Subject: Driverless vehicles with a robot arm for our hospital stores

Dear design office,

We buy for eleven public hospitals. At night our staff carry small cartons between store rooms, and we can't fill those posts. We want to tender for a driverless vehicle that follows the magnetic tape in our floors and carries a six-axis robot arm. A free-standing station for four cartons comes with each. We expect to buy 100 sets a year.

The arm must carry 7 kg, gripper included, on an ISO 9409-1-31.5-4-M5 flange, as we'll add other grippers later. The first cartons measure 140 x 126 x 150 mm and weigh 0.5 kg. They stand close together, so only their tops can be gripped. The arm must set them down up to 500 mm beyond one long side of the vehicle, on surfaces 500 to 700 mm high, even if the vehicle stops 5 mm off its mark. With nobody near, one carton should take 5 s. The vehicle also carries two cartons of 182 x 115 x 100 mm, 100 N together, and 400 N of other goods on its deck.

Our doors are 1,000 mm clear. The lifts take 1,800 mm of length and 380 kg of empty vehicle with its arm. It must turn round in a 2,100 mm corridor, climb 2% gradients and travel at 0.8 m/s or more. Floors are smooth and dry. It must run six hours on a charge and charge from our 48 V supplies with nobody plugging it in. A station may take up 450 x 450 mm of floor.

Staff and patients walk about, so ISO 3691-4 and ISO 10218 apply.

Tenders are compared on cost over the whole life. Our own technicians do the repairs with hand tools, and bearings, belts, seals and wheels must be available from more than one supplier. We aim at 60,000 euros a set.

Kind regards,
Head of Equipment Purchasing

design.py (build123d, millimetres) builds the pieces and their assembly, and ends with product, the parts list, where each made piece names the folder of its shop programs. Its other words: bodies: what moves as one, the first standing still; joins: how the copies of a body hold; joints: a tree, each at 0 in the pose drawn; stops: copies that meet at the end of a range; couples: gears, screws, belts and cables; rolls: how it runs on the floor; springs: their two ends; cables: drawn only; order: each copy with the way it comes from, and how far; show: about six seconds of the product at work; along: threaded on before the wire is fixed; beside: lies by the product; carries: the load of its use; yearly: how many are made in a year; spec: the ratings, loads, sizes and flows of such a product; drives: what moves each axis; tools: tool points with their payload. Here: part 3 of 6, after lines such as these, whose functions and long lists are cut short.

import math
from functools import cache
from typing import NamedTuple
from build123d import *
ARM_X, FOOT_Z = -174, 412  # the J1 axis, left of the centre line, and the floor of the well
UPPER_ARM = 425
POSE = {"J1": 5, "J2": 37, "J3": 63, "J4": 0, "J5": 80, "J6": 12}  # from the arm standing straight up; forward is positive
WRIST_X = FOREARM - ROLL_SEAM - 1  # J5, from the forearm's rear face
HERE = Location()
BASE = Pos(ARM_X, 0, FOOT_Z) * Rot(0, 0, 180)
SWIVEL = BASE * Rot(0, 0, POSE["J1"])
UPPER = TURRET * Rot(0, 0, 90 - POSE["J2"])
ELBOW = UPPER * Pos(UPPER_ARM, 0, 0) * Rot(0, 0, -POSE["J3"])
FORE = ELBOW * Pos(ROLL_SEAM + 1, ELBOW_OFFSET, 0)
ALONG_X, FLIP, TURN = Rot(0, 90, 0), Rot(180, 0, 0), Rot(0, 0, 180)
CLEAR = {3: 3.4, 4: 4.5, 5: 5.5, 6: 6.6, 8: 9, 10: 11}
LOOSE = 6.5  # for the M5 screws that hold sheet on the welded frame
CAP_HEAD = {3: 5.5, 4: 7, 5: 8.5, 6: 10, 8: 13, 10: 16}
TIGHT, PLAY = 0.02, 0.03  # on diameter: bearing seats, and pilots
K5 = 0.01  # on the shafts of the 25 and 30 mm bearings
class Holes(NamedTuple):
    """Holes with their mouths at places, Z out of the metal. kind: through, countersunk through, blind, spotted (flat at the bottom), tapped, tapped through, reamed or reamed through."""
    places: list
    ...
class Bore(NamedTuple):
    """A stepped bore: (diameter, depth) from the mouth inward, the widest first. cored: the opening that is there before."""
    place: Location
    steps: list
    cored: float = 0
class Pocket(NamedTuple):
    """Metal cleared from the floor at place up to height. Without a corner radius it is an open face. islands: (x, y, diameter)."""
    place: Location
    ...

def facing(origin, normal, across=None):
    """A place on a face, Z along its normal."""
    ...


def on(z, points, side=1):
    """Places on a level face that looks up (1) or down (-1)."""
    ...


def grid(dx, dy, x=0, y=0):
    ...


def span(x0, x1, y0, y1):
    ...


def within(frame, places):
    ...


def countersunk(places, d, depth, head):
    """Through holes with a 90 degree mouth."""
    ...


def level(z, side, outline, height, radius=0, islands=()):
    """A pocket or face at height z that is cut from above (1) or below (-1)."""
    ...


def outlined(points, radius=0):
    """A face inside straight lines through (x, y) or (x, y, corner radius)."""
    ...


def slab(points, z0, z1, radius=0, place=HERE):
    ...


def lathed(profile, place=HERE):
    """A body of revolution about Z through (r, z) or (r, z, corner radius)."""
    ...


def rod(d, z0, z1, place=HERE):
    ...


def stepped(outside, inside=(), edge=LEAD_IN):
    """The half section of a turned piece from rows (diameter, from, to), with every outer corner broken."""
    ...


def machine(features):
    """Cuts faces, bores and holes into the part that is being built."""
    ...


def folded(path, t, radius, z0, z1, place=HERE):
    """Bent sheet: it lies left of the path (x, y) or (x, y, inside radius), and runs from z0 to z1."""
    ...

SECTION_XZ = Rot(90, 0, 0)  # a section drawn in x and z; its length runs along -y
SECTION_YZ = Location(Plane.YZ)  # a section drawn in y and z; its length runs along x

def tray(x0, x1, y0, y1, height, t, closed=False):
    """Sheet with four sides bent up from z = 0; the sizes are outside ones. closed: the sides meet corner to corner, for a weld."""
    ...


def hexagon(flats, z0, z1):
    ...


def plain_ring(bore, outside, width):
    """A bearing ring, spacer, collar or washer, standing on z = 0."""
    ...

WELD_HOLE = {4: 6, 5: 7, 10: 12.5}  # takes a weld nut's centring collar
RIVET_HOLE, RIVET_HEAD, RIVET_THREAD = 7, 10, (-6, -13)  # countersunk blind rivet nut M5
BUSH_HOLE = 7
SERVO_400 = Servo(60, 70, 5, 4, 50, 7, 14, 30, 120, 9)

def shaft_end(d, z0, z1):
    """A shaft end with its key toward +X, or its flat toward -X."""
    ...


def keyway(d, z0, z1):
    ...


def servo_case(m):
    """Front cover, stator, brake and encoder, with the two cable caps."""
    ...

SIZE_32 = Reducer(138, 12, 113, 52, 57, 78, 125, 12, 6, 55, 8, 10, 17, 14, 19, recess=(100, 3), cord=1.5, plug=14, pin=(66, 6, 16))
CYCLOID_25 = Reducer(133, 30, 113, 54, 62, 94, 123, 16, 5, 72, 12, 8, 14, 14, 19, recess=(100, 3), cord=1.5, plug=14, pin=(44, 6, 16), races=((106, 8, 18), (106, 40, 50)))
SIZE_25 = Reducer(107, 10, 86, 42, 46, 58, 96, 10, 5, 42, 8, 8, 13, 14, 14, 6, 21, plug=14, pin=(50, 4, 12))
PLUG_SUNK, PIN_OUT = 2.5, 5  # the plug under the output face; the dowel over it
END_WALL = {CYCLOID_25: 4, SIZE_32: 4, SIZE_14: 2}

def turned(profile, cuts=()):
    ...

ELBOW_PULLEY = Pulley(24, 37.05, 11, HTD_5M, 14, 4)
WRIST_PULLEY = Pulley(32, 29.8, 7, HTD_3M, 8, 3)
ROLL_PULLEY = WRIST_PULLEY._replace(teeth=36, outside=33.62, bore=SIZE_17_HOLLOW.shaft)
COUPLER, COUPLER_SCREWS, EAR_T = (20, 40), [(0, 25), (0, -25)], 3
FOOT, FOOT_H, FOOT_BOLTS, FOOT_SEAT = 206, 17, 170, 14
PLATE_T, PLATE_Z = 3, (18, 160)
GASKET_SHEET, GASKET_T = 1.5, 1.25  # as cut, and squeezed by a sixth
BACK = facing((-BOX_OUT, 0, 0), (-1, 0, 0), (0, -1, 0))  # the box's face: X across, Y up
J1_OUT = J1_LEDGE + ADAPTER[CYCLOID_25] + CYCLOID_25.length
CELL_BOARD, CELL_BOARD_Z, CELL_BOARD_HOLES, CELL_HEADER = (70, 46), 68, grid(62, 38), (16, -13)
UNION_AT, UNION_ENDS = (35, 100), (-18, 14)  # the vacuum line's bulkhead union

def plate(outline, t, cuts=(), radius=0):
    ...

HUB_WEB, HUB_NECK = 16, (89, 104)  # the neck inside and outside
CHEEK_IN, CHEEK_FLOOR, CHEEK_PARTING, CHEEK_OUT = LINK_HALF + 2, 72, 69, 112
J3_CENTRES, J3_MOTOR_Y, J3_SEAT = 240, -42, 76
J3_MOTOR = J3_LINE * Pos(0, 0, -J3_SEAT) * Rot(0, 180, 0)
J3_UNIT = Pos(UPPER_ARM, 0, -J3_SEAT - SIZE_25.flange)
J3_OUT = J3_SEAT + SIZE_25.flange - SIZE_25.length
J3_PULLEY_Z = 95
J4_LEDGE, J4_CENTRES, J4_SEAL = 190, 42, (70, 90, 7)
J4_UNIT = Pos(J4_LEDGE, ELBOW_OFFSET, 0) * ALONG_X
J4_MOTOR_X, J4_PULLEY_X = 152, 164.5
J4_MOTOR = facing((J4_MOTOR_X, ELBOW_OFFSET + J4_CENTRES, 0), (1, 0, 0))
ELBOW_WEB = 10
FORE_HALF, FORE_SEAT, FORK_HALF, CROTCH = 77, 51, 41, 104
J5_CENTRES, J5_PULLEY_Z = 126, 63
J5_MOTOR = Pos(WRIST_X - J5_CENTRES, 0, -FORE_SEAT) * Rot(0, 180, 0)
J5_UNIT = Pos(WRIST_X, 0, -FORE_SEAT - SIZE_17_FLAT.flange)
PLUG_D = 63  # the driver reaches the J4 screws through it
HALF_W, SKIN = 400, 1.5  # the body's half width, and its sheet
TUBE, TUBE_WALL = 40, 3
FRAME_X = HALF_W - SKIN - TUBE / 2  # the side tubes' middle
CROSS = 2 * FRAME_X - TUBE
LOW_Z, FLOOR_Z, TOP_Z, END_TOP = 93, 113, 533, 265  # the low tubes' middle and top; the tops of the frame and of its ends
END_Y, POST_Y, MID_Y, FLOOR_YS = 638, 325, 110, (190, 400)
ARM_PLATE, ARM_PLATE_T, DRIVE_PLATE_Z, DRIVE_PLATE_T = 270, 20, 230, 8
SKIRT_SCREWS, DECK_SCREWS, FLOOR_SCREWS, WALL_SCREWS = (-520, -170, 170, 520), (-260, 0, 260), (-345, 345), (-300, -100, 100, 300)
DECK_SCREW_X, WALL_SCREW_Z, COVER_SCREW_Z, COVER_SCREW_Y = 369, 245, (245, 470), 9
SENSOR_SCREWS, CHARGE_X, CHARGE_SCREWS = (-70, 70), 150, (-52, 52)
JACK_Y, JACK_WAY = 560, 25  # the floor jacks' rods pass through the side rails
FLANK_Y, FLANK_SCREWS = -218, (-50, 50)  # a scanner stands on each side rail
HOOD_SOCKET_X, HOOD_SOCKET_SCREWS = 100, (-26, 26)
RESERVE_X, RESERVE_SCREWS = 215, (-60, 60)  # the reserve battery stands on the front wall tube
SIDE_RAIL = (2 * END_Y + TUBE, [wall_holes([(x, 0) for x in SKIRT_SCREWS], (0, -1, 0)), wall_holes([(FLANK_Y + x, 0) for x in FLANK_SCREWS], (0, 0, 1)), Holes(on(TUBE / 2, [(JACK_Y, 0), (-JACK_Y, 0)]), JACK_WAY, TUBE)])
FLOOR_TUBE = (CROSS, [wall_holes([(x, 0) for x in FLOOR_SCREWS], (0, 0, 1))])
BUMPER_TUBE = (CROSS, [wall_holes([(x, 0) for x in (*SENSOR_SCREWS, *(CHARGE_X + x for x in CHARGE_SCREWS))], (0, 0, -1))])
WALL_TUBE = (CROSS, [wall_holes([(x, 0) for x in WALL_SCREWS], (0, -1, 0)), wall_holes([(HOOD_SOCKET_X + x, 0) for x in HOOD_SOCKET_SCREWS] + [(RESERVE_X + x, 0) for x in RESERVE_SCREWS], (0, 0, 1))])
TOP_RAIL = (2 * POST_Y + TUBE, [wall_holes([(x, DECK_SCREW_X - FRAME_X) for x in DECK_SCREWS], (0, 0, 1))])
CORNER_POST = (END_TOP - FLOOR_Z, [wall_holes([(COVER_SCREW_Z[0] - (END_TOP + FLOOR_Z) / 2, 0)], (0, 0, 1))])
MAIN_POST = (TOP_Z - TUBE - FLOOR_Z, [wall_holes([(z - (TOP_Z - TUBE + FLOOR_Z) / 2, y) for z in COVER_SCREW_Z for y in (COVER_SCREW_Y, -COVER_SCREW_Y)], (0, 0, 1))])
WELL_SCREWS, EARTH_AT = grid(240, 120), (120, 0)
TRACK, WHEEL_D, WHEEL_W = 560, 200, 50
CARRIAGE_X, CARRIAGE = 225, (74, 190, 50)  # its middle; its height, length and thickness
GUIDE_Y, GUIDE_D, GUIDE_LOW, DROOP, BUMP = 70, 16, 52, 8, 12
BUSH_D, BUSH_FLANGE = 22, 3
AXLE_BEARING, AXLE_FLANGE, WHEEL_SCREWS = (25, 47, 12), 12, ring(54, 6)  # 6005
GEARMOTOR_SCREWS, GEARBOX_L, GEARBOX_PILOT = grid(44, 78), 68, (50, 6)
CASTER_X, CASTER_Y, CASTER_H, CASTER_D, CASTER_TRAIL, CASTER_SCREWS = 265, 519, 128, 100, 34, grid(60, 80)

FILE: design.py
CARRIAGE_TOP = WHEEL_D / 2 + CARRIAGE[0] / 2 + BUSH_FLANGE
# The guide head is milled in one set-up and screwed under the welded drive plate: its two seats keep the shafts parallel and at the carriage's distance.
GUIDE_HEAD, GUIDE_SEAT, HEAD_SCREWS = (40, 2 * GUIDE_Y + 40, 15), (22, 5), [(0, 30), (0, -30)]
HEAD_Z = DRIVE_PLATE_Z - GUIDE_HEAD[2]
# Each spring presses with 264 N, so a wheel bears 620 N and at a friction of 0.6 passes 37 N m, more than its rated torque.
SPRING_OUTER, SPRING_WIRE, SPRING_COILS, SPRING_FITTED, SPRING_FREE = 32, 3.5, 8, HEAD_Z - CARRIAGE_TOP, 107
GUIDES = [(0, GUIDE_Y), (0, -GUIDE_Y)]
DRIVE_PLATE_CUTS = [Holes(on(DRIVE_PLATE_T, GUIDES), CAP_HEAD[10] + 4, DRIVE_PLATE_T), Holes(on(DRIVE_PLATE_T, HEAD_SCREWS), CLEAR[10], DRIVE_PLATE_T)]
GUIDE_HEAD_CUTS = [*(Bore(place, [GUIDE_SEAT]) for place in on(GUIDE_HEAD[2], GUIDES)), Holes(on(GUIDE_HEAD[2] - GUIDE_SEAT[1], GUIDES), CLEAR[10], GUIDE_HEAD[2] - GUIDE_SEAT[1]),
                   Holes(on(GUIDE_HEAD[2], HEAD_SCREWS), 10, GUIDE_HEAD[2], "tapped through")]
TIE_BAR_T = 8
TIE_BAR_CUTS = [Holes(on(TIE_BAR_T, GUIDES), CLEAR[8], TIE_BAR_T)]


def make_drive_plate():
    return plate(grid(60, 2 * MID_Y + TUBE - 12), DRIVE_PLATE_T, DRIVE_PLATE_CUTS, 4)


def make_guide_head():
    return plate(grid(*GUIDE_HEAD[:2]), GUIDE_HEAD[2], GUIDE_HEAD_CUTS)


def make_tie_bar():
    return plate(grid(32, 2 * GUIDE_Y + 32), TIE_BAR_T, TIE_BAR_CUTS, 6)


# The carriage's Z runs along the axle, outward, and its X points down.
CARRIAGE_FACE = CARRIAGE[2] / 2
# Both bearings go in from the motor's side, against a lip; a spacer parts them and the gearbox's pilot shuts them in.
LIP_D, LIP_Z, PILOT_Z = 41, CARRIAGE_FACE - 3, GEARBOX_PILOT[1] - CARRIAGE_FACE
CARRIAGE_CUTS = [
    Bore(Pos(0, 0, -CARRIAGE_FACE) * FLIP, [GEARBOX_PILOT, (AXLE_BEARING[1] - TIGHT, CARRIAGE_FACE + LIP_Z), (LIP_D, CARRIAGE[2])]),
    Holes(on(-CARRIAGE_FACE, GEARMOTOR_SCREWS, -1), 5, 12, "tapped"),
    Holes([facing((CARRIAGE[0] / 2, y, 0), (1, 0, 0)) for _, y in GUIDES], BUSH_D, CARRIAGE[0], "reamed through"),
]


def make_carriage():
    with BuildPart() as part:
        Box(*CARRIAGE)
        machine(CARRIAGE_CUTS)
    return part.part


GUIDE_COLLAR = CARRIAGE_TOP + BUMP
GUIDE_TOP = HEAD_Z + GUIDE_SEAT[1]
# Pressing closes the bushes by 0.04 and chrome adds 0.02, which leaves 0.09 of play.
GUIDE_SHAFT = stepped([(GUIDE_D - 0.15, GUIDE_LOW, GUIDE_COLLAR), (GUIDE_SEAT[0] - 0.02, GUIDE_COLLAR, GUIDE_TOP)])
GUIDE_SHAFT_CUTS = [Holes(on(GUIDE_LOW, [(0, 0)], -1), 8, 16, "tapped"), Holes(on(GUIDE_TOP, [(0, 0)]), 10, 21, "tapped")]
GUIDE_BUSH = stepped([(BUSH_D + 0.06, -22, 0), (34, 0, BUSH_FLANGE)], [(GUIDE_D, -22, BUSH_FLANGE)], 0.4)
BEARING_SPACER = stepped([(AXLE_BEARING[1] - 0.1, PILOT_Z + AXLE_BEARING[2], LIP_Z - AXLE_BEARING[2])], [(LIP_D, PILOT_Z + AXLE_BEARING[2], LIP_Z - AXLE_BEARING[2])], 0.4)
AXLE_END, AXLE_SEAT = PILOT_Z - 4, CARRIAGE_FACE + 4
CLIP_Z = (PILOT_Z - 1.3, PILOT_Z)
AXLE = stepped([(AXLE_BEARING[0] + K5, AXLE_END, LIP_Z), (31, LIP_Z, AXLE_SEAT), (70, AXLE_SEAT, AXLE_SEAT + AXLE_FLANGE), (35 - PLAY, AXLE_SEAT + AXLE_FLANGE, AXLE_SEAT + AXLE_FLANGE + 5)],
               [(14, AXLE_END, AXLE_SEAT + AXLE_FLANGE + 5)])
AXLE_CUTS = [Holes(on(AXLE_SEAT + AXLE_FLANGE, WHEEL_SCREWS), 8, AXLE_FLANGE, "tapped through")]
CLIP_GROOVE = 23.9  # DIN 471


def make_guide_shaft():
    return turned(GUIDE_SHAFT, GUIDE_SHAFT_CUTS)


def make_guide_bush():
    return turned(GUIDE_BUSH)


def make_bearing_spacer():
    return turned(BEARING_SPACER)


def make_spring():
    """The room that its coils take."""
    return plain_ring(SPRING_OUTER - 2 * SPRING_WIRE, SPRING_OUTER, SPRING_FITTED)


def make_axle():
    with BuildPart() as part:
        add(turned(AXLE, AXLE_CUTS))
        add([keyway(14, AXLE_END, 60), rod(30, *CLIP_Z) - rod(CLIP_GROOVE, *CLIP_Z)], mode=Mode.SUBTRACT)
    return part.part


def make_axle_clip():
    with BuildPart() as part:
        with BuildSketch():
            with Locations((-0.6, 0)):
                Circle(CLIP_GROOVE / 2 + 2.4)
            with Locations((CLIP_GROOVE / 2 + 1.6, 0)):
                RectangleRounded(5.6, 11, 2)
                Rectangle(8, 2, mode=Mode.SUBTRACT)
                with GridLocations(0, 6.4, 1, 2):
                    Circle(1, mode=Mode.SUBTRACT)
            Circle(CLIP_GROOVE / 2, mode=Mode.SUBTRACT)
        extrude(amount=1.2)
    return part.part


RIM_R, RIM = 85, [TRACK / 2 - CARRIAGE_X + k * WHEEL_W / 2 for k in (-1, 1)]


def make_wheel_centre():
    web = AXLE_SEAT + AXLE_FLANGE
    return turned([(17.5, web), (74, web, 4), (78, RIM[0]), (RIM_R, RIM[0]), (RIM_R, RIM[1]), (78, RIM[1]), (74, web + 12, 4), (17.5, web + 12)], [Holes(on(web + 12, WHEEL_SCREWS), CLEAR[8], 12)])


def make_tread():
    return turned([(RIM_R, RIM[0]), (WHEEL_D / 2, RIM[0], 5), (WHEEL_D / 2, RIM[1], 5), (RIM_R, RIM[1])])


WHEEL_MOTOR = Pos(0, 0, -GEARBOX_L) * Rot(0, 0, 90)


def make_gearmotor():
    """A 60 mm planetary gearbox on its servo motor."""
    with BuildPart() as part:
        add([slab(grid(62, 94), -8, 0, 5), rod(GEARBOX_PILOT[0] - PLAY, 0, GEARBOX_PILOT[1]), rod(58, 10 - GEARBOX_L, -8), slab(grid(60, 60), -GEARBOX_L, 10 - GEARBOX_L, 8)])
        add(servo_case(SERVO_400).moved(WHEEL_MOTOR))
        add([rod(LIP_D, 1.5, GEARBOX_PILOT[1]), rod(14.1, -20, 3), rod(44.4, -36.2, -19.8)], mode=Mode.SUBTRACT)
        machine([Holes(on(0, GEARMOTOR_SCREWS), CLEAR[5], 8)])
    return part.part


def make_gearmotor_shaft():
    """The output shaft with its planet carrier."""
    with BuildPart() as part:
        add([rod(44, -36, -20), rod(14, -20, 4), shaft_end(14, 4, 32)])
    return part.part


CASTER_BAY = END_Y - FLOOR_YS[1] - TUBE
CASTER_BRACKET_T = 8
CASTER_BRACKET_CUTS = [Holes(on(CASTER_H + CASTER_BRACKET_T, CASTER_SCREWS), 8, CASTER_BRACKET_T, "tapped through")]


def make_caster_bracket():
    top, y = CASTER_H + CASTER_BRACKET_T, CASTER_BAY / 2
    with BuildPart() as part:
        add(folded([(y, 80), (y, top), (-y, top), (-y, 80)], CASTER_BRACKET_T, 10, -50, 50, SECTION_YZ))
        machine(CASTER_BRACKET_CUTS)
    return part.part


def make_caster_plate():
    with BuildPart() as part:
        add([slab(grid(84, 104), CASTER_H - 4, CASTER_H, 8), rod(70, CASTER_H - 12, CASTER_H - 4), rod(16, CASTER_H - 21, CASTER_H - 12)])
        machine([Holes(on(CASTER_H, CASTER_SCREWS), CLEAR[8], 4)])
    return part.part


def make_caster_fork():
    top = CASTER_H - 12.1
    with BuildPart() as part:
        add(rod(72, top - 9, top))
        add([slab([(-28, top - 4), (CASTER_TRAIL - 12, 38, 8), (CASTER_TRAIL + 16, 38, 8), (CASTER_TRAIL + 12, 80), (28, top - 4)], x, x + 3, place=SECTION_YZ) for x in (-22, 19)])
        add(rod(12, -22, 22, Pos(0, CASTER_TRAIL, CASTER_D / 2) * ALONG_X))
        add(rod(16.1, top - 9, top), mode=Mode.SUBTRACT)
    return part.part


def make_caster_wheel():
    return turned([(6.05, -18.9), (14, -18.9), (16, -10), (36, -10), (38, -16), (CASTER_D / 2, -16, 5), (CASTER_D / 2, 16, 5), (38, 16), (36, 10), (16, 10), (14, 18.9), (6.05, 18.9)])


WHEEL_GUARD_X, WHEEL_GUARD_Y, WHEEL_GUARD_Z = (TRACK / 2 - WHEEL_W / 2 - 3, CROSS / 2), WHEEL_D / 2 + 12, (70, WHEEL_D + BUMP + 8)


def make_wheel_guard():
    """Keeps what the tyre throws off the electrics."""
    y, (low, top) = WHEEL_GUARD_Y, WHEEL_GUARD_Z
    with BuildPart() as part:
        add(folded([(-y, low), (-y, top), (y, top), (y, low)], SKIN, 2 * SKIN, *WHEEL_GUARD_X, SECTION_YZ))
    return part.part


# At a station four jacks lift the vehicle 10 mm, clear of its casters and of the wheels' droop. With 7 kg at full side reach 850 N m of righting moment
# are then left against the 685 N m of J1's top speed and J2's peak together, and the feet hold 1,000 N m of yaw against J1's 433.
JACK_CLEAR, JACK_LIFT, JACK_ROD, JACK_FOOT_H, JACK_STUD = 30, 10, 20, 18, 15
JACK_PLATE, JACK_PLATE_T, JACK_SCREWS = (36, 110), 12, [(0, 34), (0, -34)]
JACK_Z, JACK_FLANGE, JACK_H, JACK_MOTOR_X = FLOOR_Z + JACK_PLATE_T, 10, 170, -46
# Two bushes, over and under the side rail, guide each rod, so the actuator only pushes: 285 N across a foot are 700 N, or 3.5 MPa, on the lower one.
# Their seats are reamed in line in the welded frame, and the case finds its place on the rod before its screws are tightened.
JACK_BUSH, JACK_GUIDE, JACK_KEY, JACK_KEY_Z = (JACK_ROD, 23, 10), (36, 56), 6, JACK_H - 15
JACK_GUIDE_Z = FLOOR_Z - TUBE - JACK_PLATE_T
JACK_SEAT = Holes(on(JACK_PLATE_T, [(0, 0)]), JACK_BUSH[1], JACK_PLATE_T, "reamed through")
JACK_PLATE_CUTS = [JACK_SEAT, Holes(on(JACK_PLATE_T, JACK_SCREWS), 8, JACK_PLATE_T, "tapped through")]
JACK_ROD_Z, JACK_NUT_Z = JACK_CLEAR + JACK_FOOT_H - JACK_Z, (90, 115)  # in the case's frame


def make_jack_plate():
    return plate(grid(*JACK_PLATE), JACK_PLATE_T, JACK_PLATE_CUTS, 4)


def make_jack_guide():
    return plate(grid(*JACK_GUIDE), JACK_PLATE_T, [JACK_SEAT], 4)


def make_jack_bush():
    """ISO 3547; its bore is drawn as it is when pressed in."""
    bore, outside, width = JACK_BUSH
    return plain_ring(bore + 0.06, outside + 0.05, width)


def make_jack_case():
    """Flange, guide tube, belt case and motor. A key in the hand drive's socket lifts the brake and winds the rod."""
    with BuildPart() as part:
        add([slab(grid(36, 88), 0, JACK_FLANGE, 4), slab(grid(36, 36), JACK_FLANGE, JACK_H - 30, 5), slab(span(JACK_MOTOR_X - 24, 18, -24, 24), JACK_H - 30, JACK_H, 8)])
        add(rod(46, 40, JACK_H - 30, Pos(JACK_MOTOR_X, 0)))
        add([rod(JACK_ROD + 0.05, 0, JACK_H - 30), slab(grid(26.1, 26.1), JACK_NUT_Z[0] - JACK_CLEAR - JACK_LIFT, JACK_NUT_Z[1], 3)], mode=Mode.SUBTRACT)
        add(hexagon(JACK_KEY, 10, 18).moved(Pos(0, 0, JACK_KEY_Z) * ALONG_X), mode=Mode.SUBTRACT)
        machine([Holes(on(JACK_FLANGE, JACK_SCREWS), CLEAR[8], JACK_FLANGE)])
    return part.part


def make_jack_rod():
    """The push tube with its ball nut."""
    with BuildPart() as part:
        add([lathed(stepped([(JACK_ROD, JACK_ROD_Z, JACK_NUT_Z[0])], edge=1)), slab(grid(26, 26), *JACK_NUT_Z, 3)])
        add(rod(10, JACK_ROD_Z, JACK_ROD_Z + JACK_STUD + 3), mode=Mode.SUBTRACT)
    return part.part


def make_jack_foot():
    with BuildPart() as part:
        add([lathed([(0, 0), (19, 0), (19, 6), (12, 11), (0, 11)]), hexagon(16, 11, JACK_FOOT_H), rod(10, JACK_FOOT_H, JACK_FOOT_H + JACK_STUD)])
    return part.part


# ---------------------------------------------------------------- body

RIM_Z, HOOD_LOW, HOOD_FLAT, HOOD_R, HOOD_ANGLE = 540, 215, 400, 300, 60  # the hood: flat to y = -400, one arc, then straight
HOOD_KNEE = HOOD_FLAT + HOOD_R * math.tan(math.radians(HOOD_ANGLE / 2))
HOOD_NOSE = HOOD_KNEE + (RIM_Z - HOOD_LOW) / math.tan(math.radians(HOOD_ANGLE))
LAMP_X, STOP_X, BUTTON_Y, BUTTON_HOLE = 250, 330, -365, 22.5
WALL_Y = END_Y + TUBE / 2
SHELF_Z, SHELF_Y_OUT, SHELF_T, BUMPER_LOW = 115, 778, 2, 57
RAIL_Z, RAIL_SCREWS, EDGE_LEAD_X = (58, 88), (-330, -110, 110, 330), -150
SCANNER_W, SCANNER_D, SCANNER_H, SCANNER_BASE, SCANNER_FRONT = 133, 143, 104, 28, 738
SCANNER_SCREWS = grid(100, 44, 0, -SCANNER_FRONT + 36)
FLANK_W, FLANK_H, FLANK_BASE, FLANK_FOOT, FLANK_X = 80, 95, 48, 3, HALF_W + 8  # the flank scanners' axes stand outside the skirts, so that they see along them
DECK_T = 2
WELL_X, WELL_Y = 338, (-298, 158)
ANTENNA_AT, ANTENNA_H = (335, 185), 225
RACK_X, RACK_Y, RACK_STEP, RACK_RISE = 157, (170, 452), 311, 16
CARTON, HELD_CARTON = (182, 115, 100), (140, 126, 150)
NEST_YS, NEST_T, NEST_FLOOR = (240, 384), 8, 4
NEST_SCREWS, RACK_SCREWS = [(-102, 0), (102, 0)], [(RACK_X + x, y) for x, y in grid(246, 100, 0, NEST_YS[0])]
FAN_Y, FAN_Z, FAN_SCREWS = 218, 330, grid(105, 105)
CABLE_GLAND, AIR_HOLE = (258, 0), (100, UNION_AT[0])
# Isolator, brake release and reset stand on a bracket of the frame, under a window in the rear hood, at the corner farthest from the arm; whoever works them stands in the rear scanner's field
CONTROL_X, CONTROL_Z, SWITCH_T = (130, 220, 300), 345, 2
SLOPE = Pos(0, -HOOD_KNEE, RIM_Z) * Rot(HOOD_ANGLE, 0, 0) * Pos(0, (CONTROL_Z - RIM_Z) / math.sin(math.radians(HOOD_ANGLE)))
SWITCH_FACE = SLOPE * Pos(0, 0, -SKIN - 2.5)
CONTROLS = [SWITCH_FACE * Pos(-x, 0) for x in CONTROL_X]
HOOD_WINDOW, WINDOW_LAP = (-CONTROL_X[-1] - 25, -CONTROL_X[0] + 33, -30, 42), 10
HOOD_SOCKET, HOOD_PLUG, HOOD_PLUG_Z = (36, 26, 26), (30, 20), (14, 50)
# The hood's edges are rounded by a bent tube, to which skin and cheek are welded; it begins clear of the frame's top rail.
SHOULDER_D, SHOULDER_Y = 40, POST_Y + TUBE / 2 + 2
SHOULDER_IN = SKIN + SHOULDER_D / 2
SHOULDER_RUNS = (HOOD_FLAT - SHOULDER_Y - SKIN, (RIM_Z - HOOD_LOW) / math.sin(math.radians(HOOD_ANGLE)) - (HOOD_KNEE - HOOD_FLAT))  # before and after the bend
DECK_Y, DECK_SEAL, SEAL_X, SEAL_Y = 340, (10, 5), 390, 333  # foam strips close the gap under hoods and side covers; they are squeezed to 3.5
DRAIN_AT = (140, -50)
GRIP_T = 3


def hood(places, *windows):
    with BuildPart() as part:
        add(folded([(-POST_Y - 0.5, RIM_Z), (-HOOD_KNEE, RIM_Z), (-HOOD_NOSE, HOOD_LOW)], SKIN, HOOD_R - SKIN, -HALF_W, HALF_W, SECTION_YZ))
        add([slab(span(k * (HALF_W - SHOULDER_IN), k * (HALF_W + 1), -SHELF_Y_OUT, -SHOULDER_Y - SKIN), 0, RIM_Z + 1) for k in (1, -1)], mode=Mode.SUBTRACT)
        machine([Holes(places, BUTTON_HOLE, SKIN), *windows])
    return part.part


def make_front_hood():
    return hood(on(RIM_Z, [(x, BUTTON_Y) for x in (-LAMP_X, LAMP_X, STOP_X)]))


def make_rear_hood():
    return hood(on(RIM_Z, [(STOP_X, BUTTON_Y)]), Pocket(SLOPE * Pos(0, 0, -2 * SKIN), span(*HOOD_WINDOW), 3 * SKIN, 10))


def make_switch_bracket():
    x0, x1, low, high = HOOD_WINDOW
    top, knee = ((SWITCH_FACE * Pos(0, y)).position for y in (high + WINDOW_LAP, low - WINDOW_LAP))
    with BuildPart() as part:
        add(folded([(top.Y, top.Z), (knee.Y, knee.Z), (-WALL_Y + 4, END_TOP), (-END_Y + 8, END_TOP)], SWITCH_T, SWITCH_T, x0 - WINDOW_LAP, x1 + WINDOW_LAP, SECTION_YZ))
        machine([Holes(CONTROLS, BUTTON_HOLE, SWITCH_T)])
    return part.part


def hood_plug_body():
    """One corner is cut off as its key."""
    x, y = HOOD_PLUG[0] / 2, HOOD_PLUG[1] / 2
    return slab([(-x, -y), (x, -y), (x, y - 3), (x - 3, y), (-x, y)], *HOOD_PLUG_Z, 1)


def make_hood_plug():
    with BuildPart() as part:
        add(hood_plug_body())
    return part.part


def make_hood_socket():
    """It stands at the frame's end: a hood that is drawn off has its lamps and stop button nearer to it than when it is on, and leaves it open to the hand"""
    w, d, h = HOOD_SOCKET
    with BuildPart() as part:
        add([slab(grid(w, d), 0, h, 2), slab(grid(2 * HOOD_SOCKET_SCREWS[1] + 14, 16), 0, EAR_T, 4)])
        add(hood_plug_body(), mode=Mode.SUBTRACT)
        machine([Holes(on(EAR_T, [(x, 0) for x in HOOD_SOCKET_SCREWS]), CLEAR[5], EAR_T)])
    return part.part


HOOD_SCREWS = [(-POST_Y - COVER_SCREW_Y, z) for z in COVER_SCREW_Z] + [(-END_Y, COVER_SCREW_Z[0])]
KEY_WAY = 11  # to the jack's hand drive


def make_hood_cheek():
    top, end = RIM_Z - SHOULDER_IN, -SHOULDER_Y - SKIN
    knee = HOOD_KNEE - SHOULDER_IN * math.tan(math.radians(HOOD_ANGLE / 2))
    nose = knee + (top - HOOD_LOW) / math.tan(math.radians(HOOD_ANGLE))
    return plate([(-POST_Y - 0.5, HOOD_LOW), (-POST_Y - 0.5, RIM_Z - SKIN), (end, RIM_Z - SKIN), (end, top), (-knee, top, HOOD_R - SHOULDER_IN), (-nose, HOOD_LOW)], SKIN,
                 [Holes(on(SKIN, HOOD_SCREWS), LOOSE, SKIN), Holes(on(SKIN, [(-JACK_Y, JACK_Z + JACK_KEY_Z)]), KEY_WAY, SKIN)])


def make_hood_shoulder():
    with BuildPart() as part:
        with BuildLine(Plane.YZ) as path:
            flat = Line((0, 0), (-SHOULDER_RUNS[0], 0))
            arc = JernArc(flat @ 1, flat % 1, HOOD_R - SHOULDER_IN, HOOD_ANGLE)
            PolarLine(arc @ 1, SHOULDER_RUNS[1], 180 + HOOD_ANGLE)
        with BuildSketch(Plane.XZ):
            Circle(SHOULDER_D / 2)
            Circle(SHOULDER_D / 2 - SKIN, mode=Mode.SUBTRACT)
        sweep(path=path.line)
    return part.part


def make_shoulder_cap():
    return plate(grid(SHOULDER_D, SHOULDER_D), SKIN)


def make_tube_plug():
    """Its ribs are drawn as a plain shank."""
    r = SHOULDER_D / 2
    return turned([(0, 0), (r - 3.5, 0), (r - 3.5, -12), (r - SKIN, -12), (r - SKIN, 0), (r, 0), (r, 2, 1), (0, 2)])


def deck_seal(length):
    with BuildPart() as part:
        add(slab(grid(length, DECK_SEAL[0]), 0, DECK_SEAL[1]))
    return part.part


SIDE = facing((HALF_W, 0, 0), (1, 0, 0))  # the right side's face: X runs back, Y up
SIDE_SCREWS = [(y * (POST_Y - COVER_SCREW_Y), z) for y in (1, -1) for z in COVER_SCREW_Z]
FAN = SIDE * Pos(FAN_Y, FAN_Z, 0)

def make_side_cover():
    with BuildPart() as part:
        add(folded([(HALF_W, HOOD_LOW), (HALF_W, RIM_Z), (HALF_W - 20, RIM_Z)], SKIN, SKIN, -POST_Y, POST_Y, SECTION_XZ))
        machine([Holes(within(SIDE, on(0, SIDE_SCREWS)), LOOSE, SKIN), Holes(within(FAN, on(0, FAN_SCREWS)), CLEAR[4], SKIN)])
        with BuildSketch(Plane(FAN)):  # vents
            with GridLocations(1, 11, 1, 9):
                SlotOverall(88, 6)
        extrude(amount=-SKIN, mode=Mode.SUBTRACT)
    return part.part


def make_side_grip():
    with BuildPart() as part:
        add(folded([(456, 496), (456, 514), (HALF_W, 538), (HALF_W, 490)], GRIP_T, 3, 60, 290, SECTION_XZ))
    return part.part


def make_skirt():
    top, a, b = HOOD_LOW - 1, FLANK_Y - FLANK_W / 2 - 2, FLANK_Y + FLANK_W / 2 + 2
    outline = [(-WALL_Y, BUMPER_LOW), (WALL_Y, BUMPER_LOW), (WALL_Y, top), (b, top), (b, FLOOR_Z), (a, FLOOR_Z), (a, top), (-WALL_Y, top)]
    return plate(outline, SKIN, [Holes(on(SKIN, [(y, LOW_Z) for y in SKIRT_SCREWS]), LOOSE, SKIN)], 2)


def make_slot_wall():
    low, notch = SHELF_Z + 0.5, SCANNER_W / 2 + 2
    outline = [(-HALF_W + 2, low), (-notch, low), (-notch, SHELF_Z + SCANNER_H + 2, 3), (notch, SHELF_Z + SCANNER_H + 2, 3), (notch, low), (372, low), (372, END_TOP), (-HALF_W + 2, END_TOP)]
    return plate(outline, SKIN, [Holes(on(SKIN, [(x, WALL_SCREW_Z) for x in WALL_SCREWS]), LOOSE, SKIN)])


BUMPER = facing((0, -SHELF_Y_OUT, sum(RAIL_Z) / 2 - 1), (0, -1, 0))
BUMPER_SHELF_CUTS = [Holes(within(BUMPER, on(0, [(x, 0) for x in RAIL_SCREWS])), WELD_HOLE[5], SHELF_T),
                     Holes([BUMPER * Pos(EDGE_LEAD_X, 0)], BUSH_HOLE, SHELF_T), Holes(on(SHELF_Z, SCANNER_SCREWS), CLEAR[5], SHELF_T)]


def make_bumper_shelf():
    with BuildPart() as part:
        add(folded([(-END_Y + 10, SHELF_Z), (-SHELF_Y_OUT, SHELF_Z), (-SHELF_Y_OUT, BUMPER_LOW)], SHELF_T, SHELF_T, -HALF_W + 4.5, HALF_W - 4.5, SECTION_YZ))
        add(folded([(HALF_W, BUMPER_LOW), (HALF_W, SHELF_Z), (-HALF_W, SHELF_Z), (-HALF_W, BUMPER_LOW)], SHELF_T, SHELF_T, WALL_Y + 0.5, SHELF_Y_OUT - 4.5, SECTION_XZ))
        add([slab(span(x * (CROSS / 2 - 1), x * HALF_W, -WALL_Y - 0.5, -END_Y + 12), 0, 200) for x in (1, -1)], mode=Mode.SUBTRACT)
        machine(BUMPER_SHELF_CUTS)
    return part.part


# Sections across the bumper: out from the shelf, up from the rail's middle.
EDGE_RAIL = [(0, -15), (9, -15), (9, -8), (7, -8), (7, -12), (2, -12), (2, 12), (7, 12), (7, 8), (9, 8), (9, 16), (0, 16)]
EDGE_RAIL_L = 2 * HALF_W - 4
EDGE_RAIL_CUTS = [Holes([facing((2, 0, x), (1, 0, 0)) for x in RAIL_SCREWS], CLEAR[5], 2), Holes([facing((2, 0, -EDGE_LEAD_X), (1, 0, 0))], BUSH_HOLE, 2)]
RAIL = BUMPER * Rot(0, -90, 0)


def make_edge_rail():
    with BuildPart() as part:
        extrude(outlined(EDGE_RAIL), EDGE_RAIL_L / 2, both=True)
        machine(EDGE_RAIL_CUTS)
    return part.part


def make_safety_edge():
    half = [(5, 11.9), (7, 11.9), (7, 7.9), (9, 7.9), (9, 13), (22, 13, 6), (29, 4, 5)]
    with BuildPart() as part:
        extrude(outlined(half + [(p[0], -p[1], *p[2:]) for p in half[::-1]]), HALF_W, both=True)
        add(slab(span(13, 24, -8, 8), -HALF_W + 4, HALF_W + 1, 4), mode=Mode.SUBTRACT)
    return part.part


SCANNER_AXIS = -SCANNER_FRONT + SCANNER_W / 2


def make_scanner_base():
    return plate(span(-SCANNER_W / 2, SCANNER_W / 2, -SCANNER_FRONT, SCANNER_D - SCANNER_FRONT), SCANNER_BASE, [Holes(on(0, SCANNER_SCREWS, -1), 5, 12)], 4)


def make_scanner_head():
    r = SCANNER_W / 2
    with BuildPart() as part:
        add(lathed([(0, SCANNER_BASE), (r - 4, SCANNER_BASE), (r - 4, SCANNER_BASE + 8), (r - 8, SCANNER_BASE + 10), (r, SCANNER_H - 20), (r, SCANNER_H, 4), (0, SCANNER_H)], Pos(0, SCANNER_AXIS)))
        add(slab(span(-r + 0.5, r - 0.5, SCANNER_AXIS + 10, SCANNER_D - SCANNER_FRONT), SCANNER_BASE, SCANNER_H - 2, 4))
    return part.part


def make_flank_scanner():
    """With its foot, which lies on the side rail."""
    r, x, top = FLANK_W / 2, FLANK_X - FRAME_X, FLANK_FOOT + FLANK_H
    with BuildPart() as part:
        add([slab(span(x - r, 16, FLANK_SCREWS[0] - 8, FLANK_SCREWS[1] + 8), 0, FLANK_FOOT, 3), slab(grid(FLANK_W, FLANK_W, x), FLANK_FOOT, FLANK_BASE, 8)])
        add(lathed([(0, FLANK_BASE), (r - 10, FLANK_BASE), (r - 3, top - 8), (r - 3, top, 3), (0, top)], Pos(x, 0)))
        machine([Holes(on(FLANK_FOOT, [(0, y) for y in FLANK_SCREWS]), CLEAR[5], FLANK_FOOT)])
    return part.part


DECK_CUTS = [
    Holes(on(DECK_T, [(x * DECK_SCREW_X, y) for x in (1, -1) for y in DECK_SCREWS]), LOOSE, DECK_T),
    Holes(on(DECK_T, RACK_SCREWS), WELD_HOLE[4], DECK_T),
    Holes(on(DECK_T, [(RACK_X + x, NEST_YS[0]) for x, _ in NEST_SCREWS]), 13, DECK_T),
    Holes(on(DECK_T, [ANTENNA_AT]), 12.5, DECK_T),
    level(0, 1, span(-WELL_X + SKIN, WELL_X - SKIN, WELL_Y[0] + SKIN, WELL_Y[1] - SKIN), DECK_T, 2),
]


def make_deck():
    return plate(grid(2 * HALF_W - 2 * SKIN - 1, 2 * DECK_Y), DECK_T, DECK_CUTS, 2)


def make_well():
    """Its corners are welded tight, and it is bedded on the arm plate in sealant."""
    with BuildPart() as part:
        add(tray(-WELL_X, WELL_X, *WELL_Y, TOP_Z - FOOT_Z, SKIN, closed=True))
        add(slab([(ARM_X + x, y) for x, y in span(-FOOT / 2 - 4, FOOT / 2 + 4, -FOOT / 2 - 2, FOOT / 2 + 2)], 0, SKIN, 3), mode=Mode.SUBTRACT)
        machine([Holes(on(SKIN, [(ARM_X + x, y) for x, y in WELL_SCREWS]), LOOSE, SKIN), Holes(on(SKIN, [CABLE_GLAND]), 32.5, SKIN), Holes(on(SKIN, [AIR_HOLE]), BUSH_HOLE, SKIN),
                 Holes(on(SKIN, [DRAIN_AT]), 12.5, SKIN)])
    return part.part


def make_drain():
    return turned([(3.5, 0.5), (9, 0.5), (10, 0), (6, 0), (6, -12), (4.5, -12), (4.5, -28), (3.5, -28)])


RACK_CUTS = [Holes(on(DECK_T, RACK_SCREWS), CLEAR[4], DECK_T),
             *(Holes(on(DECK_T + rise, [(RACK_X + x, y) for x, _ in NEST_SCREWS]), WELD_HOLE[4], DECK_T) for y, rise in zip(NEST_YS, (0, RACK_RISE)))]


def make_rack():
    with BuildPart() as part:
        add(folded([(RACK_Y[0], 0), (RACK_STEP, 0), (RACK_STEP, RACK_RISE), (RACK_Y[1], RACK_RISE)], DECK_T, DECK_T, RACK_X - 132, RACK_X + 132, SECTION_YZ))
        machine(RACK_CUTS)
    return part.part


NEST = (CARTON[0] + 38, CARTON[1] + 13)
NEST_CUTS = [level(NEST_FLOOR, 1, grid(CARTON[0] + 3, CARTON[1] + 3), NEST_T, 4.5), Holes(on(NEST_T, NEST_SCREWS), CLEAR[4], NEST_T)]


def make_nest():
    return plate(grid(*NEST), NEST_T, NEST_CUTS, 4)


def make_lamp():
    return turned([(0, -22), (11, -22), (11, 0), (26, 0), (26, 12), (29, 14), (29, 50, 12), (0, 50)])


def make_stop_button():
    """Its contact blocks, like those of the reset button, the brake release and the isolator, are drawn as the neck carried on."""
    return turned([(0, -45), (11, -45), (11, 1), (14.5, 1), (14.5, 12), (11, 13), (11, 20), (20, 22), (20, 33, 6), (0, 33)])


def make_reset_button():
    return turned([(0, -45), (11, -45), (11, 0), (14.5, 0), (14.5, 8), (11, 9), (11, 7), (0, 7)])


def make_brake_release():
    with BuildPart() as part:
        add([rod(22, -45, 0), rod(29, 0, 10), slab(grid(7, 28), 10, 22, 3)])
    return part.part


def make_isolator():
    with BuildPart() as part:
        add([rod(22, -60, 0), rod(46, 0, 10), slab(grid(10, 44), 10, 26, 4)])
    return part.part


def make_antenna():
    return turned([(0, -16), (6, -16), (6, 0), (10, 0), (10, 6), (4, 16), (1.75, 40), (1.75, ANTENNA_H), (0, ANTENNA_H)])


def make_gland():
    with BuildPart() as part:
        add([rod(32, -12, 0), hexagon(38, 0, 8), lathed([(0, 8), (18, 8), (18, 26, 6), (0, 26)])])
        add(rod(22, -12, 26), mode=Mode.SUBTRACT)
    return part.part


def make_fan():
    """Frame and impeller are one piece."""
    with BuildPart() as part:
        add(slab(grid(120, 120), -25, 0, 6))
        add(rod(112, -25, 0), mode=Mode.SUBTRACT)
        add([rod(42, -25, -2), slab(grid(116, 6), -25, -22), slab(grid(6, 116), -25, -22)])
        add([plain_ring(d, d + 4, 2).moved(Pos(0, 0, -25)) for d in range(54, 110, 15)])  # the finger guard
        add([slab(span(18, 54, -1, 1), -12, 12, place=Rot(0, 0, 360 * k / 7) * Pos(0, 0, -12) * Rot(50, 0, 0)) for k in range(7)])
        machine([Holes(on(0, FAN_SCREWS), 4, 25)])
    return part.part


# ---------------------------------------------------------------- supply and control

FLOOR_T, PANEL_T, FLOOR_MID = 5, 3, sum(FLOOR_YS) / 2
BAY_Z = FLOOR_Z + FLOOR_T
POST_D, POST_H = 14, 120
PANEL_Z = BAY_Z + POST_H + PANEL_T
PANEL_POSTS = grid(640, 130, 0, -FLOOR_MID)
FOOT_T, FOOT_W = 3, 16


class Unit(NamedTuple):
    """A bought box with a screw flange at each end."""
    x: float
    y: float
    size: tuple
    screws: int  # their distance along y
    z: float = BAY_Z

    def holes(self):
        return grid(self.size[0] + FOOT_W, self.screws, self.x, self.y)

    def port(self, x, up, side=1):
        """A terminal on its face toward +y or -y."""
        return facing((self.x + x, self.y + side * (self.size[1] / 2 + 6), self.z + up), (0, side, 0))


BATTERY = Unit(105, FLOOR_MID, (410, 240, 250), 130)
INVERTER = Unit(-235, FLOOR_MID, (160, 240, 200), 130)
CONTROLLER = Unit(-115, -FLOOR_MID, (340, 240, 100), 130)
PUMP = Unit(128, -FLOOR_MID, (70, 150, 90), 130)
WHEEL_DRIVES = [Unit(x, -FLOOR_MID, (30, 150, 95), 130) for x in (212, 280)]
COMPUTER = Unit(-205, -222, (150, 90, 55), 60, PANEL_Z)
RESISTOR = Unit(230, -222, (120, 50, 30), 30, PANEL_Z)
GYRO = Unit(-70, -222, (40, 40, 24), 24, PANEL_Z)
DIN_Y, DIN_L, DIN_SCREWS = -350, 600, (-268, 268)
DIN_UNITS = {"Precharge unit": (36, 80, [-272]), "Main fuse": (27, 70, [-235]), "Contactor": (45, 90, [-180, -125]), "Control fuse": (18, 70, [-90]), "Converter": (64, 110, [-45]), "Wheel fuse": (26, 70, [2]),
             "Safety controller": (68, 105, [50]), "IO module": (45, 90, [130]), "Earth terminal": (24, 60, [166]), "Wireless client": (40, 95, [200]), "Mains breaker": (36, 75, [241]),
             "Jack driver": (36, 110, [280])}  # width, height, places
DRIVER_BOARD, DRIVER_BOARD_AT, DRIVER_BOARD_HOLES = (120, 70), (60, -222), grid(110, 60)
DRIVER_HEADERS = {"supply": (-46, 0), "control": (-10, -24), **{load: (16 * k - 24, 24) for k, load in enumerate(("pump", "left lamp", "right lamp", "left fan", "right fan"))}}


def unit(u):
    w, d, h = u.size
    with BuildPart() as part:
        add([slab(grid(w, d), 0, h, 3), slab(grid(w + 2 * FOOT_W, u.screws + FOOT_W), 0, FOOT_T, 2)])
        add([slab(span(-0.42 * w, 0.42 * w, y * d / 2, y * (d / 2 + 6)), 0.2 * h, 0.85 * h) for y in (1, -1)])  # the terminal fields
        machine([Holes(on(FOOT_T, grid(w + FOOT_W, u.screws)), CLEAR[5], FOOT_T)])
    return part.part


def floor_cuts(side, units):
    return [Holes(on(FLOOR_T, [(x, side * y) for x in FLOOR_SCREWS for y in FLOOR_YS]), LOOSE, FLOOR_T), Holes(on(FLOOR_T, [p for u in units for p in u.holes()]), 5, FLOOR_T, "tapped through")]


REAR_FLOOR_CUTS = floor_cuts(1, (BATTERY, INVERTER))
FRONT_FLOOR_CUTS = floor_cuts(-1, (CONTROLLER, PUMP, *WHEEL_DRIVES)) + [Holes(on(FLOOR_T, PANEL_POSTS), CLEAR[6], FLOOR_T)]
PANEL_NUTS = [p for u in (COMPUTER, RESISTOR, GYRO) for p in u.holes()] + [(x, DIN_Y) for x in DIN_SCREWS]
PANEL_CUTS = [
    Holes(on(PANEL_T, PANEL_POSTS), CLEAR[6], PANEL_T),
    countersunk(on(PANEL_T, PANEL_NUTS), RIVET_HOLE, PANEL_T, RIVET_HEAD),
    Holes(on(PANEL_T, [(DRIVER_BOARD_AT[0] + x, DRIVER_BOARD_AT[1] + y) for x, y in DRIVER_BOARD_HOLES]), 3, PANEL_T, "tapped through"),
]
PANEL_POST_CUTS = [Holes(on(z, [(0, 0)], side), 6, 14, "tapped") for z, side in ((0, -1), (POST_H, 1))]


def make_battery_floor():
    return plate(grid(CROSS - 4, 244, 0, FLOOR_MID), FLOOR_T, REAR_FLOOR_CUTS, 4)


def make_controller_floor():
    return plate(grid(CROSS - 4, 244, 0, -FLOOR_MID), FLOOR_T, FRONT_FLOOR_CUTS, 4)


def make_panel():
    return plate(grid(670, 244, 0, -FLOOR_MID), PANEL_T, PANEL_CUTS, 4)


def make_panel_post():
    return turned(span(0, POST_D / 2, 0, POST_H), PANEL_POST_CUTS)


def make_din_rail():
    """EN 60715, 35 x 7.5."""
    with BuildPart() as part:
        add(slab([(-17.5, 7.5), (-17.5, 6.5), (-13.5, 6.5), (-13.5, 0), (13.5, 0), (13.5, 6.5), (17.5, 6.5), (17.5, 7.5), (12.5, 7.5), (12.5, 1), (-12.5, 1), (-12.5, 7.5)], -DIN_L / 2, DIN_L / 2, place=SECTION_YZ))
        machine([Holes(on(1, [(x, 0) for x in DIN_SCREWS]), CLEAR[5], 1)])
    return part.part


def din_unit(name):
    """A module whose clip takes the rail's lips; its terminals stand on both shoulders."""
    w, h, _ = DIN_UNITS[name]
    half = [(17.5, 7.5), (17.5, 6.5), (15, 6.5), (15, 4), (45, 4), (45, 0.65 * h), (24, 0.65 * h), (24, h)]
    with BuildPart() as part:
        add(slab(half + [(-y, z) for y, z in half[::-1]], -w / 2, w / 2, place=SECTION_YZ))
    return part.part


RESERVE = (100, 40, 70)


def make_reserve_battery():
    w, d, h = RESERVE
    with BuildPart() as part:
        add([slab(grid(w, d), 0, h, 3), slab(grid(2 * RESERVE_SCREWS[1] + 14, 16), 0, EAR_T, 4)])
        machine([Holes(on(EAR_T, [(x, 0) for x in RESERVE_SCREWS]), CLEAR[5], EAR_T)])
    return part.part


def make_driver_board():
    return plate(grid(*DRIVER_BOARD), 1.6, [Holes(on(1.6, DRIVER_BOARD_HOLES), 3.2, 1.6)])


LUG_T, LUG_REACH = 1.5, 22


def ring_lug(screw, barrel):
    """Its barrel points along +X."""
    with BuildPart() as part:
        add([slab(span(-6, 12, -6, 6), 0, LUG_T, 3), rod(barrel, 10, LUG_REACH, Pos(0, 0, barrel / 2) * ALONG_X)])
        add(rod(screw + 0.4, 0, LUG_T), mode=Mode.SUBTRACT)
    return part.part


def make_tape_sensor():
    return plate(grid(170, 30), 26, [Holes(on(26, [(x, 0) for x in SENSOR_SCREWS]), CLEAR[5], 26)], 3)


CHARGE_BLOCK, CONTACT, CONTACT_T, CONTACT_X = (124, 40, 24), (34, 40), 4, 22
CONTACT_SCREWS, CONTACT_TAB, CONTACT_STUD = [(0, 11), (0, -11)], 24, (0, -33)  # the tab stands in beyond the block and carries the cable's stud
BLOCK_SUNK = 6
CHARGE_BLOCK_CUTS = [Holes(on(CHARGE_BLOCK[2], [(x, 0) for x in CHARGE_SCREWS]), CLEAR[5], CHARGE_BLOCK[2], sink=(10, BLOCK_SUNK)),
                     Holes(on(CHARGE_BLOCK[2], [(x + k * CONTACT_X, y) for k in (1, -1) for x, y in CONTACT_SCREWS]), 4, 11, "tapped")]
CONTACT_CUTS = [countersunk(on(CONTACT_T, CONTACT_SCREWS), CLEAR[4], CONTACT_T, 9), countersunk(on(CONTACT_T, [CONTACT_STUD]), CLEAR[5], CONTACT_T, 11.2)]  # no head stands in the charger's way


def make_charge_block():
    return plate(grid(*CHARGE_BLOCK[:2]), CHARGE_BLOCK[2], CHARGE_BLOCK_CUTS)


def make_charge_contact():
    return plate(grid(CONTACT[0], CONTACT[1] + CONTACT_TAB, 0, -CONTACT_TAB / 2), CONTACT_T, CONTACT_CUTS, 4)


# ---------------------------------------------------------------- station

STATION = Pos(-781, -254, 0)
STATION_SIZE, STATION_Z = (386, 400), (30, 630)
BIN, BIN_PITCH = (158, 192, 110), (178, 197)
STATION_FEET, STATION_FLOOR_T = grid(344, 358), 4
STATION_FLOOR_CUTS = [Holes(on(STATION_FLOOR_T, STATION_FEET), WELD_HOLE[10], STATION_FLOOR_T)]
STATION_INSIDE = grid(STATION_SIZE[0] - 2 * SKIN, STATION_SIZE[1] - 2 * SKIN)


def make_station_shell():
    x, y = STATION_SIZE[0] / 2, STATION_SIZE[1] / 2
    with BuildPart() as part:
        add(folded([(-x, -y), (x, -y), (x, y - SKIN)], SKIN, SKIN, *STATION_Z))
    return part.part


def make_station_top():
    return plate(STATION_INSIDE, DECK_T, [level(0, 1, grid(BIN[0] - 2 * SKIN, BIN[1] - 2 * SKIN, x, y), DECK_T, 2) for x, y in grid(*BIN_PITCH)], 2)


def make_station_bin():
    return tray(-BIN[0] / 2, BIN[0] / 2, -BIN[1] / 2, BIN[1] / 2, BIN[2], SKIN)


def make_station_floor():
    return plate(STATION_INSIDE, STATION_FLOOR_T, STATION_FLOOR_CUTS + [level(0, 1, grid(270, 280), STATION_FLOOR_T, 20)], 2)


def make_station_foot():
    with BuildPart() as part:
        add([lathed([(0, 0), (21, 0), (21, 8), (12, 15), (0, 15)]), hexagon(16, 15, 22), rod(10, 22, 55)])
    return part.part


# ---------------------------------------------------------------- where the copies stand

ENDS = [HERE, TURN]  # the body is the same at both ends and on both sides
SIDES = {"right": HERE, "left": TURN}
CORNERS = ("front left", "front right", "rear right", "rear left")
CASTERS = [Pos(p) for p in grid(2 * CASTER_X, 2 * CASTER_Y)]
JACKS = [Pos(x, y, JACK_Z) * (HERE if x > 0 else TURN) for x, y in grid(2 * FRAME_X, 2 * JACK_Y)]
AXLE_FRAME = Pos(CARRIAGE_X, 0, WHEEL_D / 2) * ALONG_X
AXLE_BEARINGS = [Pos(0, 0, LIP_Z - AXLE_BEARING[2]), Pos(0, 0, PILOT_Z)]
UNDER_END = Pos(0, -END_Y, LOW_Z - TUBE / 2) * FLIP
CHARGE = TURN * UNDER_END * Pos(CHARGE_X, 0)
CHARGE_LUGS = [CHARGE * Pos(k * CONTACT_X, CONTACT_STUD[1], CHARGE_BLOCK[2]) * FLIP * Rot(0, 0, 90) for k in (1, -1)]
NESTS = [Pos(RACK_X, y, TOP_Z + 2 * DECK_T + rise) for y, rise in zip(NEST_YS, (0, RACK_RISE))]
LAMPS = on(RIM_Z, [(-LAMP_X, BUTTON_Y), (LAMP_X, BUTTON_Y)])
STOPS = [e * Pos(STOP_X, BUTTON_Y, RIM_Z) for e in ENDS]
ISOLATOR, BRAKE_RELEASE, RESET = within(TURN, CONTROLS)
HOOD_SOCKETS = [e * Pos(HOOD_SOCKET_X, -END_Y, END_TOP) for e in ENDS]
FLANKS = [e * Pos(FRAME_X, FLANK_Y, FLOOR_Z) for e in ENDS]
SHOULDERS = [e * Pos(k * (HALF_W - SHOULDER_IN), -SHOULDER_Y - SKIN, RIM_Z - SHOULDER_IN) for e in ENDS for k in (1, -1)]
SHOULDER_END = Pos(0, -SHOULDER_RUNS[0], SHOULDER_IN - HOOD_R) * Rot(HOOD_ANGLE, 0, 0) * Pos(0, -SHOULDER_RUNS[1], HOOD_R - SHOULDER_IN) * Rot(90, 0, 0)
CONNECTORS = BASE * BACK * Pos(0, 0, GASKET_T)
UNION = CONNECTORS * Pos(*UNION_AT, PLATE_T)
EARTH = Pos(ARM_X + EARTH_AT[0], EARTH_AT[1], FOOT_Z - ARM_PLATE_T) * FLIP
CELL = CONNECTORS * Pos(0, CELL_BOARD_Z, 0) * FLIP
J3_PULLEYS = [UPPER * J3_MOTOR * Pos(0, 0, J3_PULLEY_Z - J3_SEAT), UPPER * Pos(UPPER_ARM, 0, -J3_PULLEY_Z - ELBOW_PULLEY.width)]
J4_PULLEYS = [ELBOW * J4_MOTOR * Pos(0, 0, J4_PULLEY_X - J4_MOTOR_X), ELBOW * J4_UNIT * Pos(0, 0, J4_PULLEY_X + ROLL_PULLEY.width - J4_LEDGE) * FLIP]
J5_PULLEYS = [FORE * J5_MOTOR * Pos(0, 0, J5_PULLEY_Z - FORE_SEAT), FORE * Pos(WRIST_X, 0, -J5_PULLEY_Z - WRIST_PULLEY.width)]
FOREARM_PLUG = [(0, 0), (PLUG_D / 2 - 2, 0), (PLUG_D / 2 - 2, -6), (PLUG_D / 2, -6), (PLUG_D / 2, 0.8), (PLUG_D / 2 + 3, 0.8), (PLUG_D / 2 + 3, 2.5), (0, 2.5)]


def posts(y, length):
    """Four upright tubes, their tapped wall outward."""
    return [e * Pos(FRAME_X, k * y, FLOOR_Z + length / 2) * facing((0, 0, 0), (1, 0, 0), (0, 0, 1)) for e in ENDS for k in (-1, 1)]


# The tubes that carry rivet nuts, and where they stand.
TUBES = {
    "Side rail": (SIDE_RAIL, [e * Pos(FRAME_X, 0, LOW_Z) * Rot(0, 0, 90) for e in ENDS]),
    "Floor tube": (FLOOR_TUBE, [e * Pos(0, -y, LOW_Z) for e in ENDS for y in FLOOR_YS]),
    "Bumper tube": (BUMPER_TUBE, [e * Pos(0, -END_Y, LOW_Z) for e in ENDS]),
    "Corner post": (CORNER_POST, posts(END_Y, CORNER_POST[0])),
    "Main post": (MAIN_POST, posts(POST_Y, MAIN_POST[0])),
    "Wall tube": (WALL_TUBE, [e * Pos(0, -END_Y, WALL_SCREW_Z) for e in ENDS]),
    "Top rail": (TOP_RAIL, [e * Pos(FRAME_X, 0, TOP_Z - TUBE / 2) * Rot(0, 0, -90) for e in ENDS]),
}
FRAME_NUTS = [(f"{name}-{k}", place * hole) for name, ((_, cuts), places) in TUBES.items() for k, place in enumerate(places, 1) for holes in cuts if holes.sink for hole in holes.places]
RIVET_NUTS = FRAME_NUTS + [("Panel-1", place) for place in on(PANEL_Z, PANEL_NUTS)]


def standing(*units):
    return [Pos(u.x, u.y, u.z) for u in units]


def on_rail(name):
    return on(PANEL_Z, [(x, DIN_Y) for x in DIN_UNITS[name][2]])


def per_side(body, places):
    return {f"{side} {body}": within(e * AXLE_FRAME, places) for side, e in SIDES.items()}


def per_corner(body, places):
    return {f"{corner} {body}": [p] for corner, p in zip(CORNERS, places)}


def motor_screws(frame, m):
    return within(frame, on(-m.flange, m.holes(), -1))


def flange_screws(frame, g):
    return within(frame, on(g.flange, g.holes()))


def shaft_screw(frame, m, g):
    return [frame * Pos(0, 0, m.out + END_WALL[g])]


def plug(frame, g):
    return [frame * Pos(0, 0, g.length - PLUG_SUNK)]


def output_dowel(frame, g):
    return within(frame, on(g.length + PIN_OUT - g.pin[2], g.pin_hole()))


J3_OUTPUT, J5_OUTPUT = ELBOW * Pos(-UPPER_ARM, 0) * J3_UNIT, FORE * J5_UNIT * Rot(0, 0, -POSE["J5"])
J1_OUTPUTS, J2_OUTPUTS = within(SWIVEL, on(J1_OUT + HUB_WEB, CYCLOID_25.out_holes())), within(UPPER, on(-CHEEK_OUT, SIZE_32.out_holes(), -1))
J3_OUTPUTS = within(ELBOW, on(ELBOW_WEB - J3_OUT, SIZE_25.out_holes()))
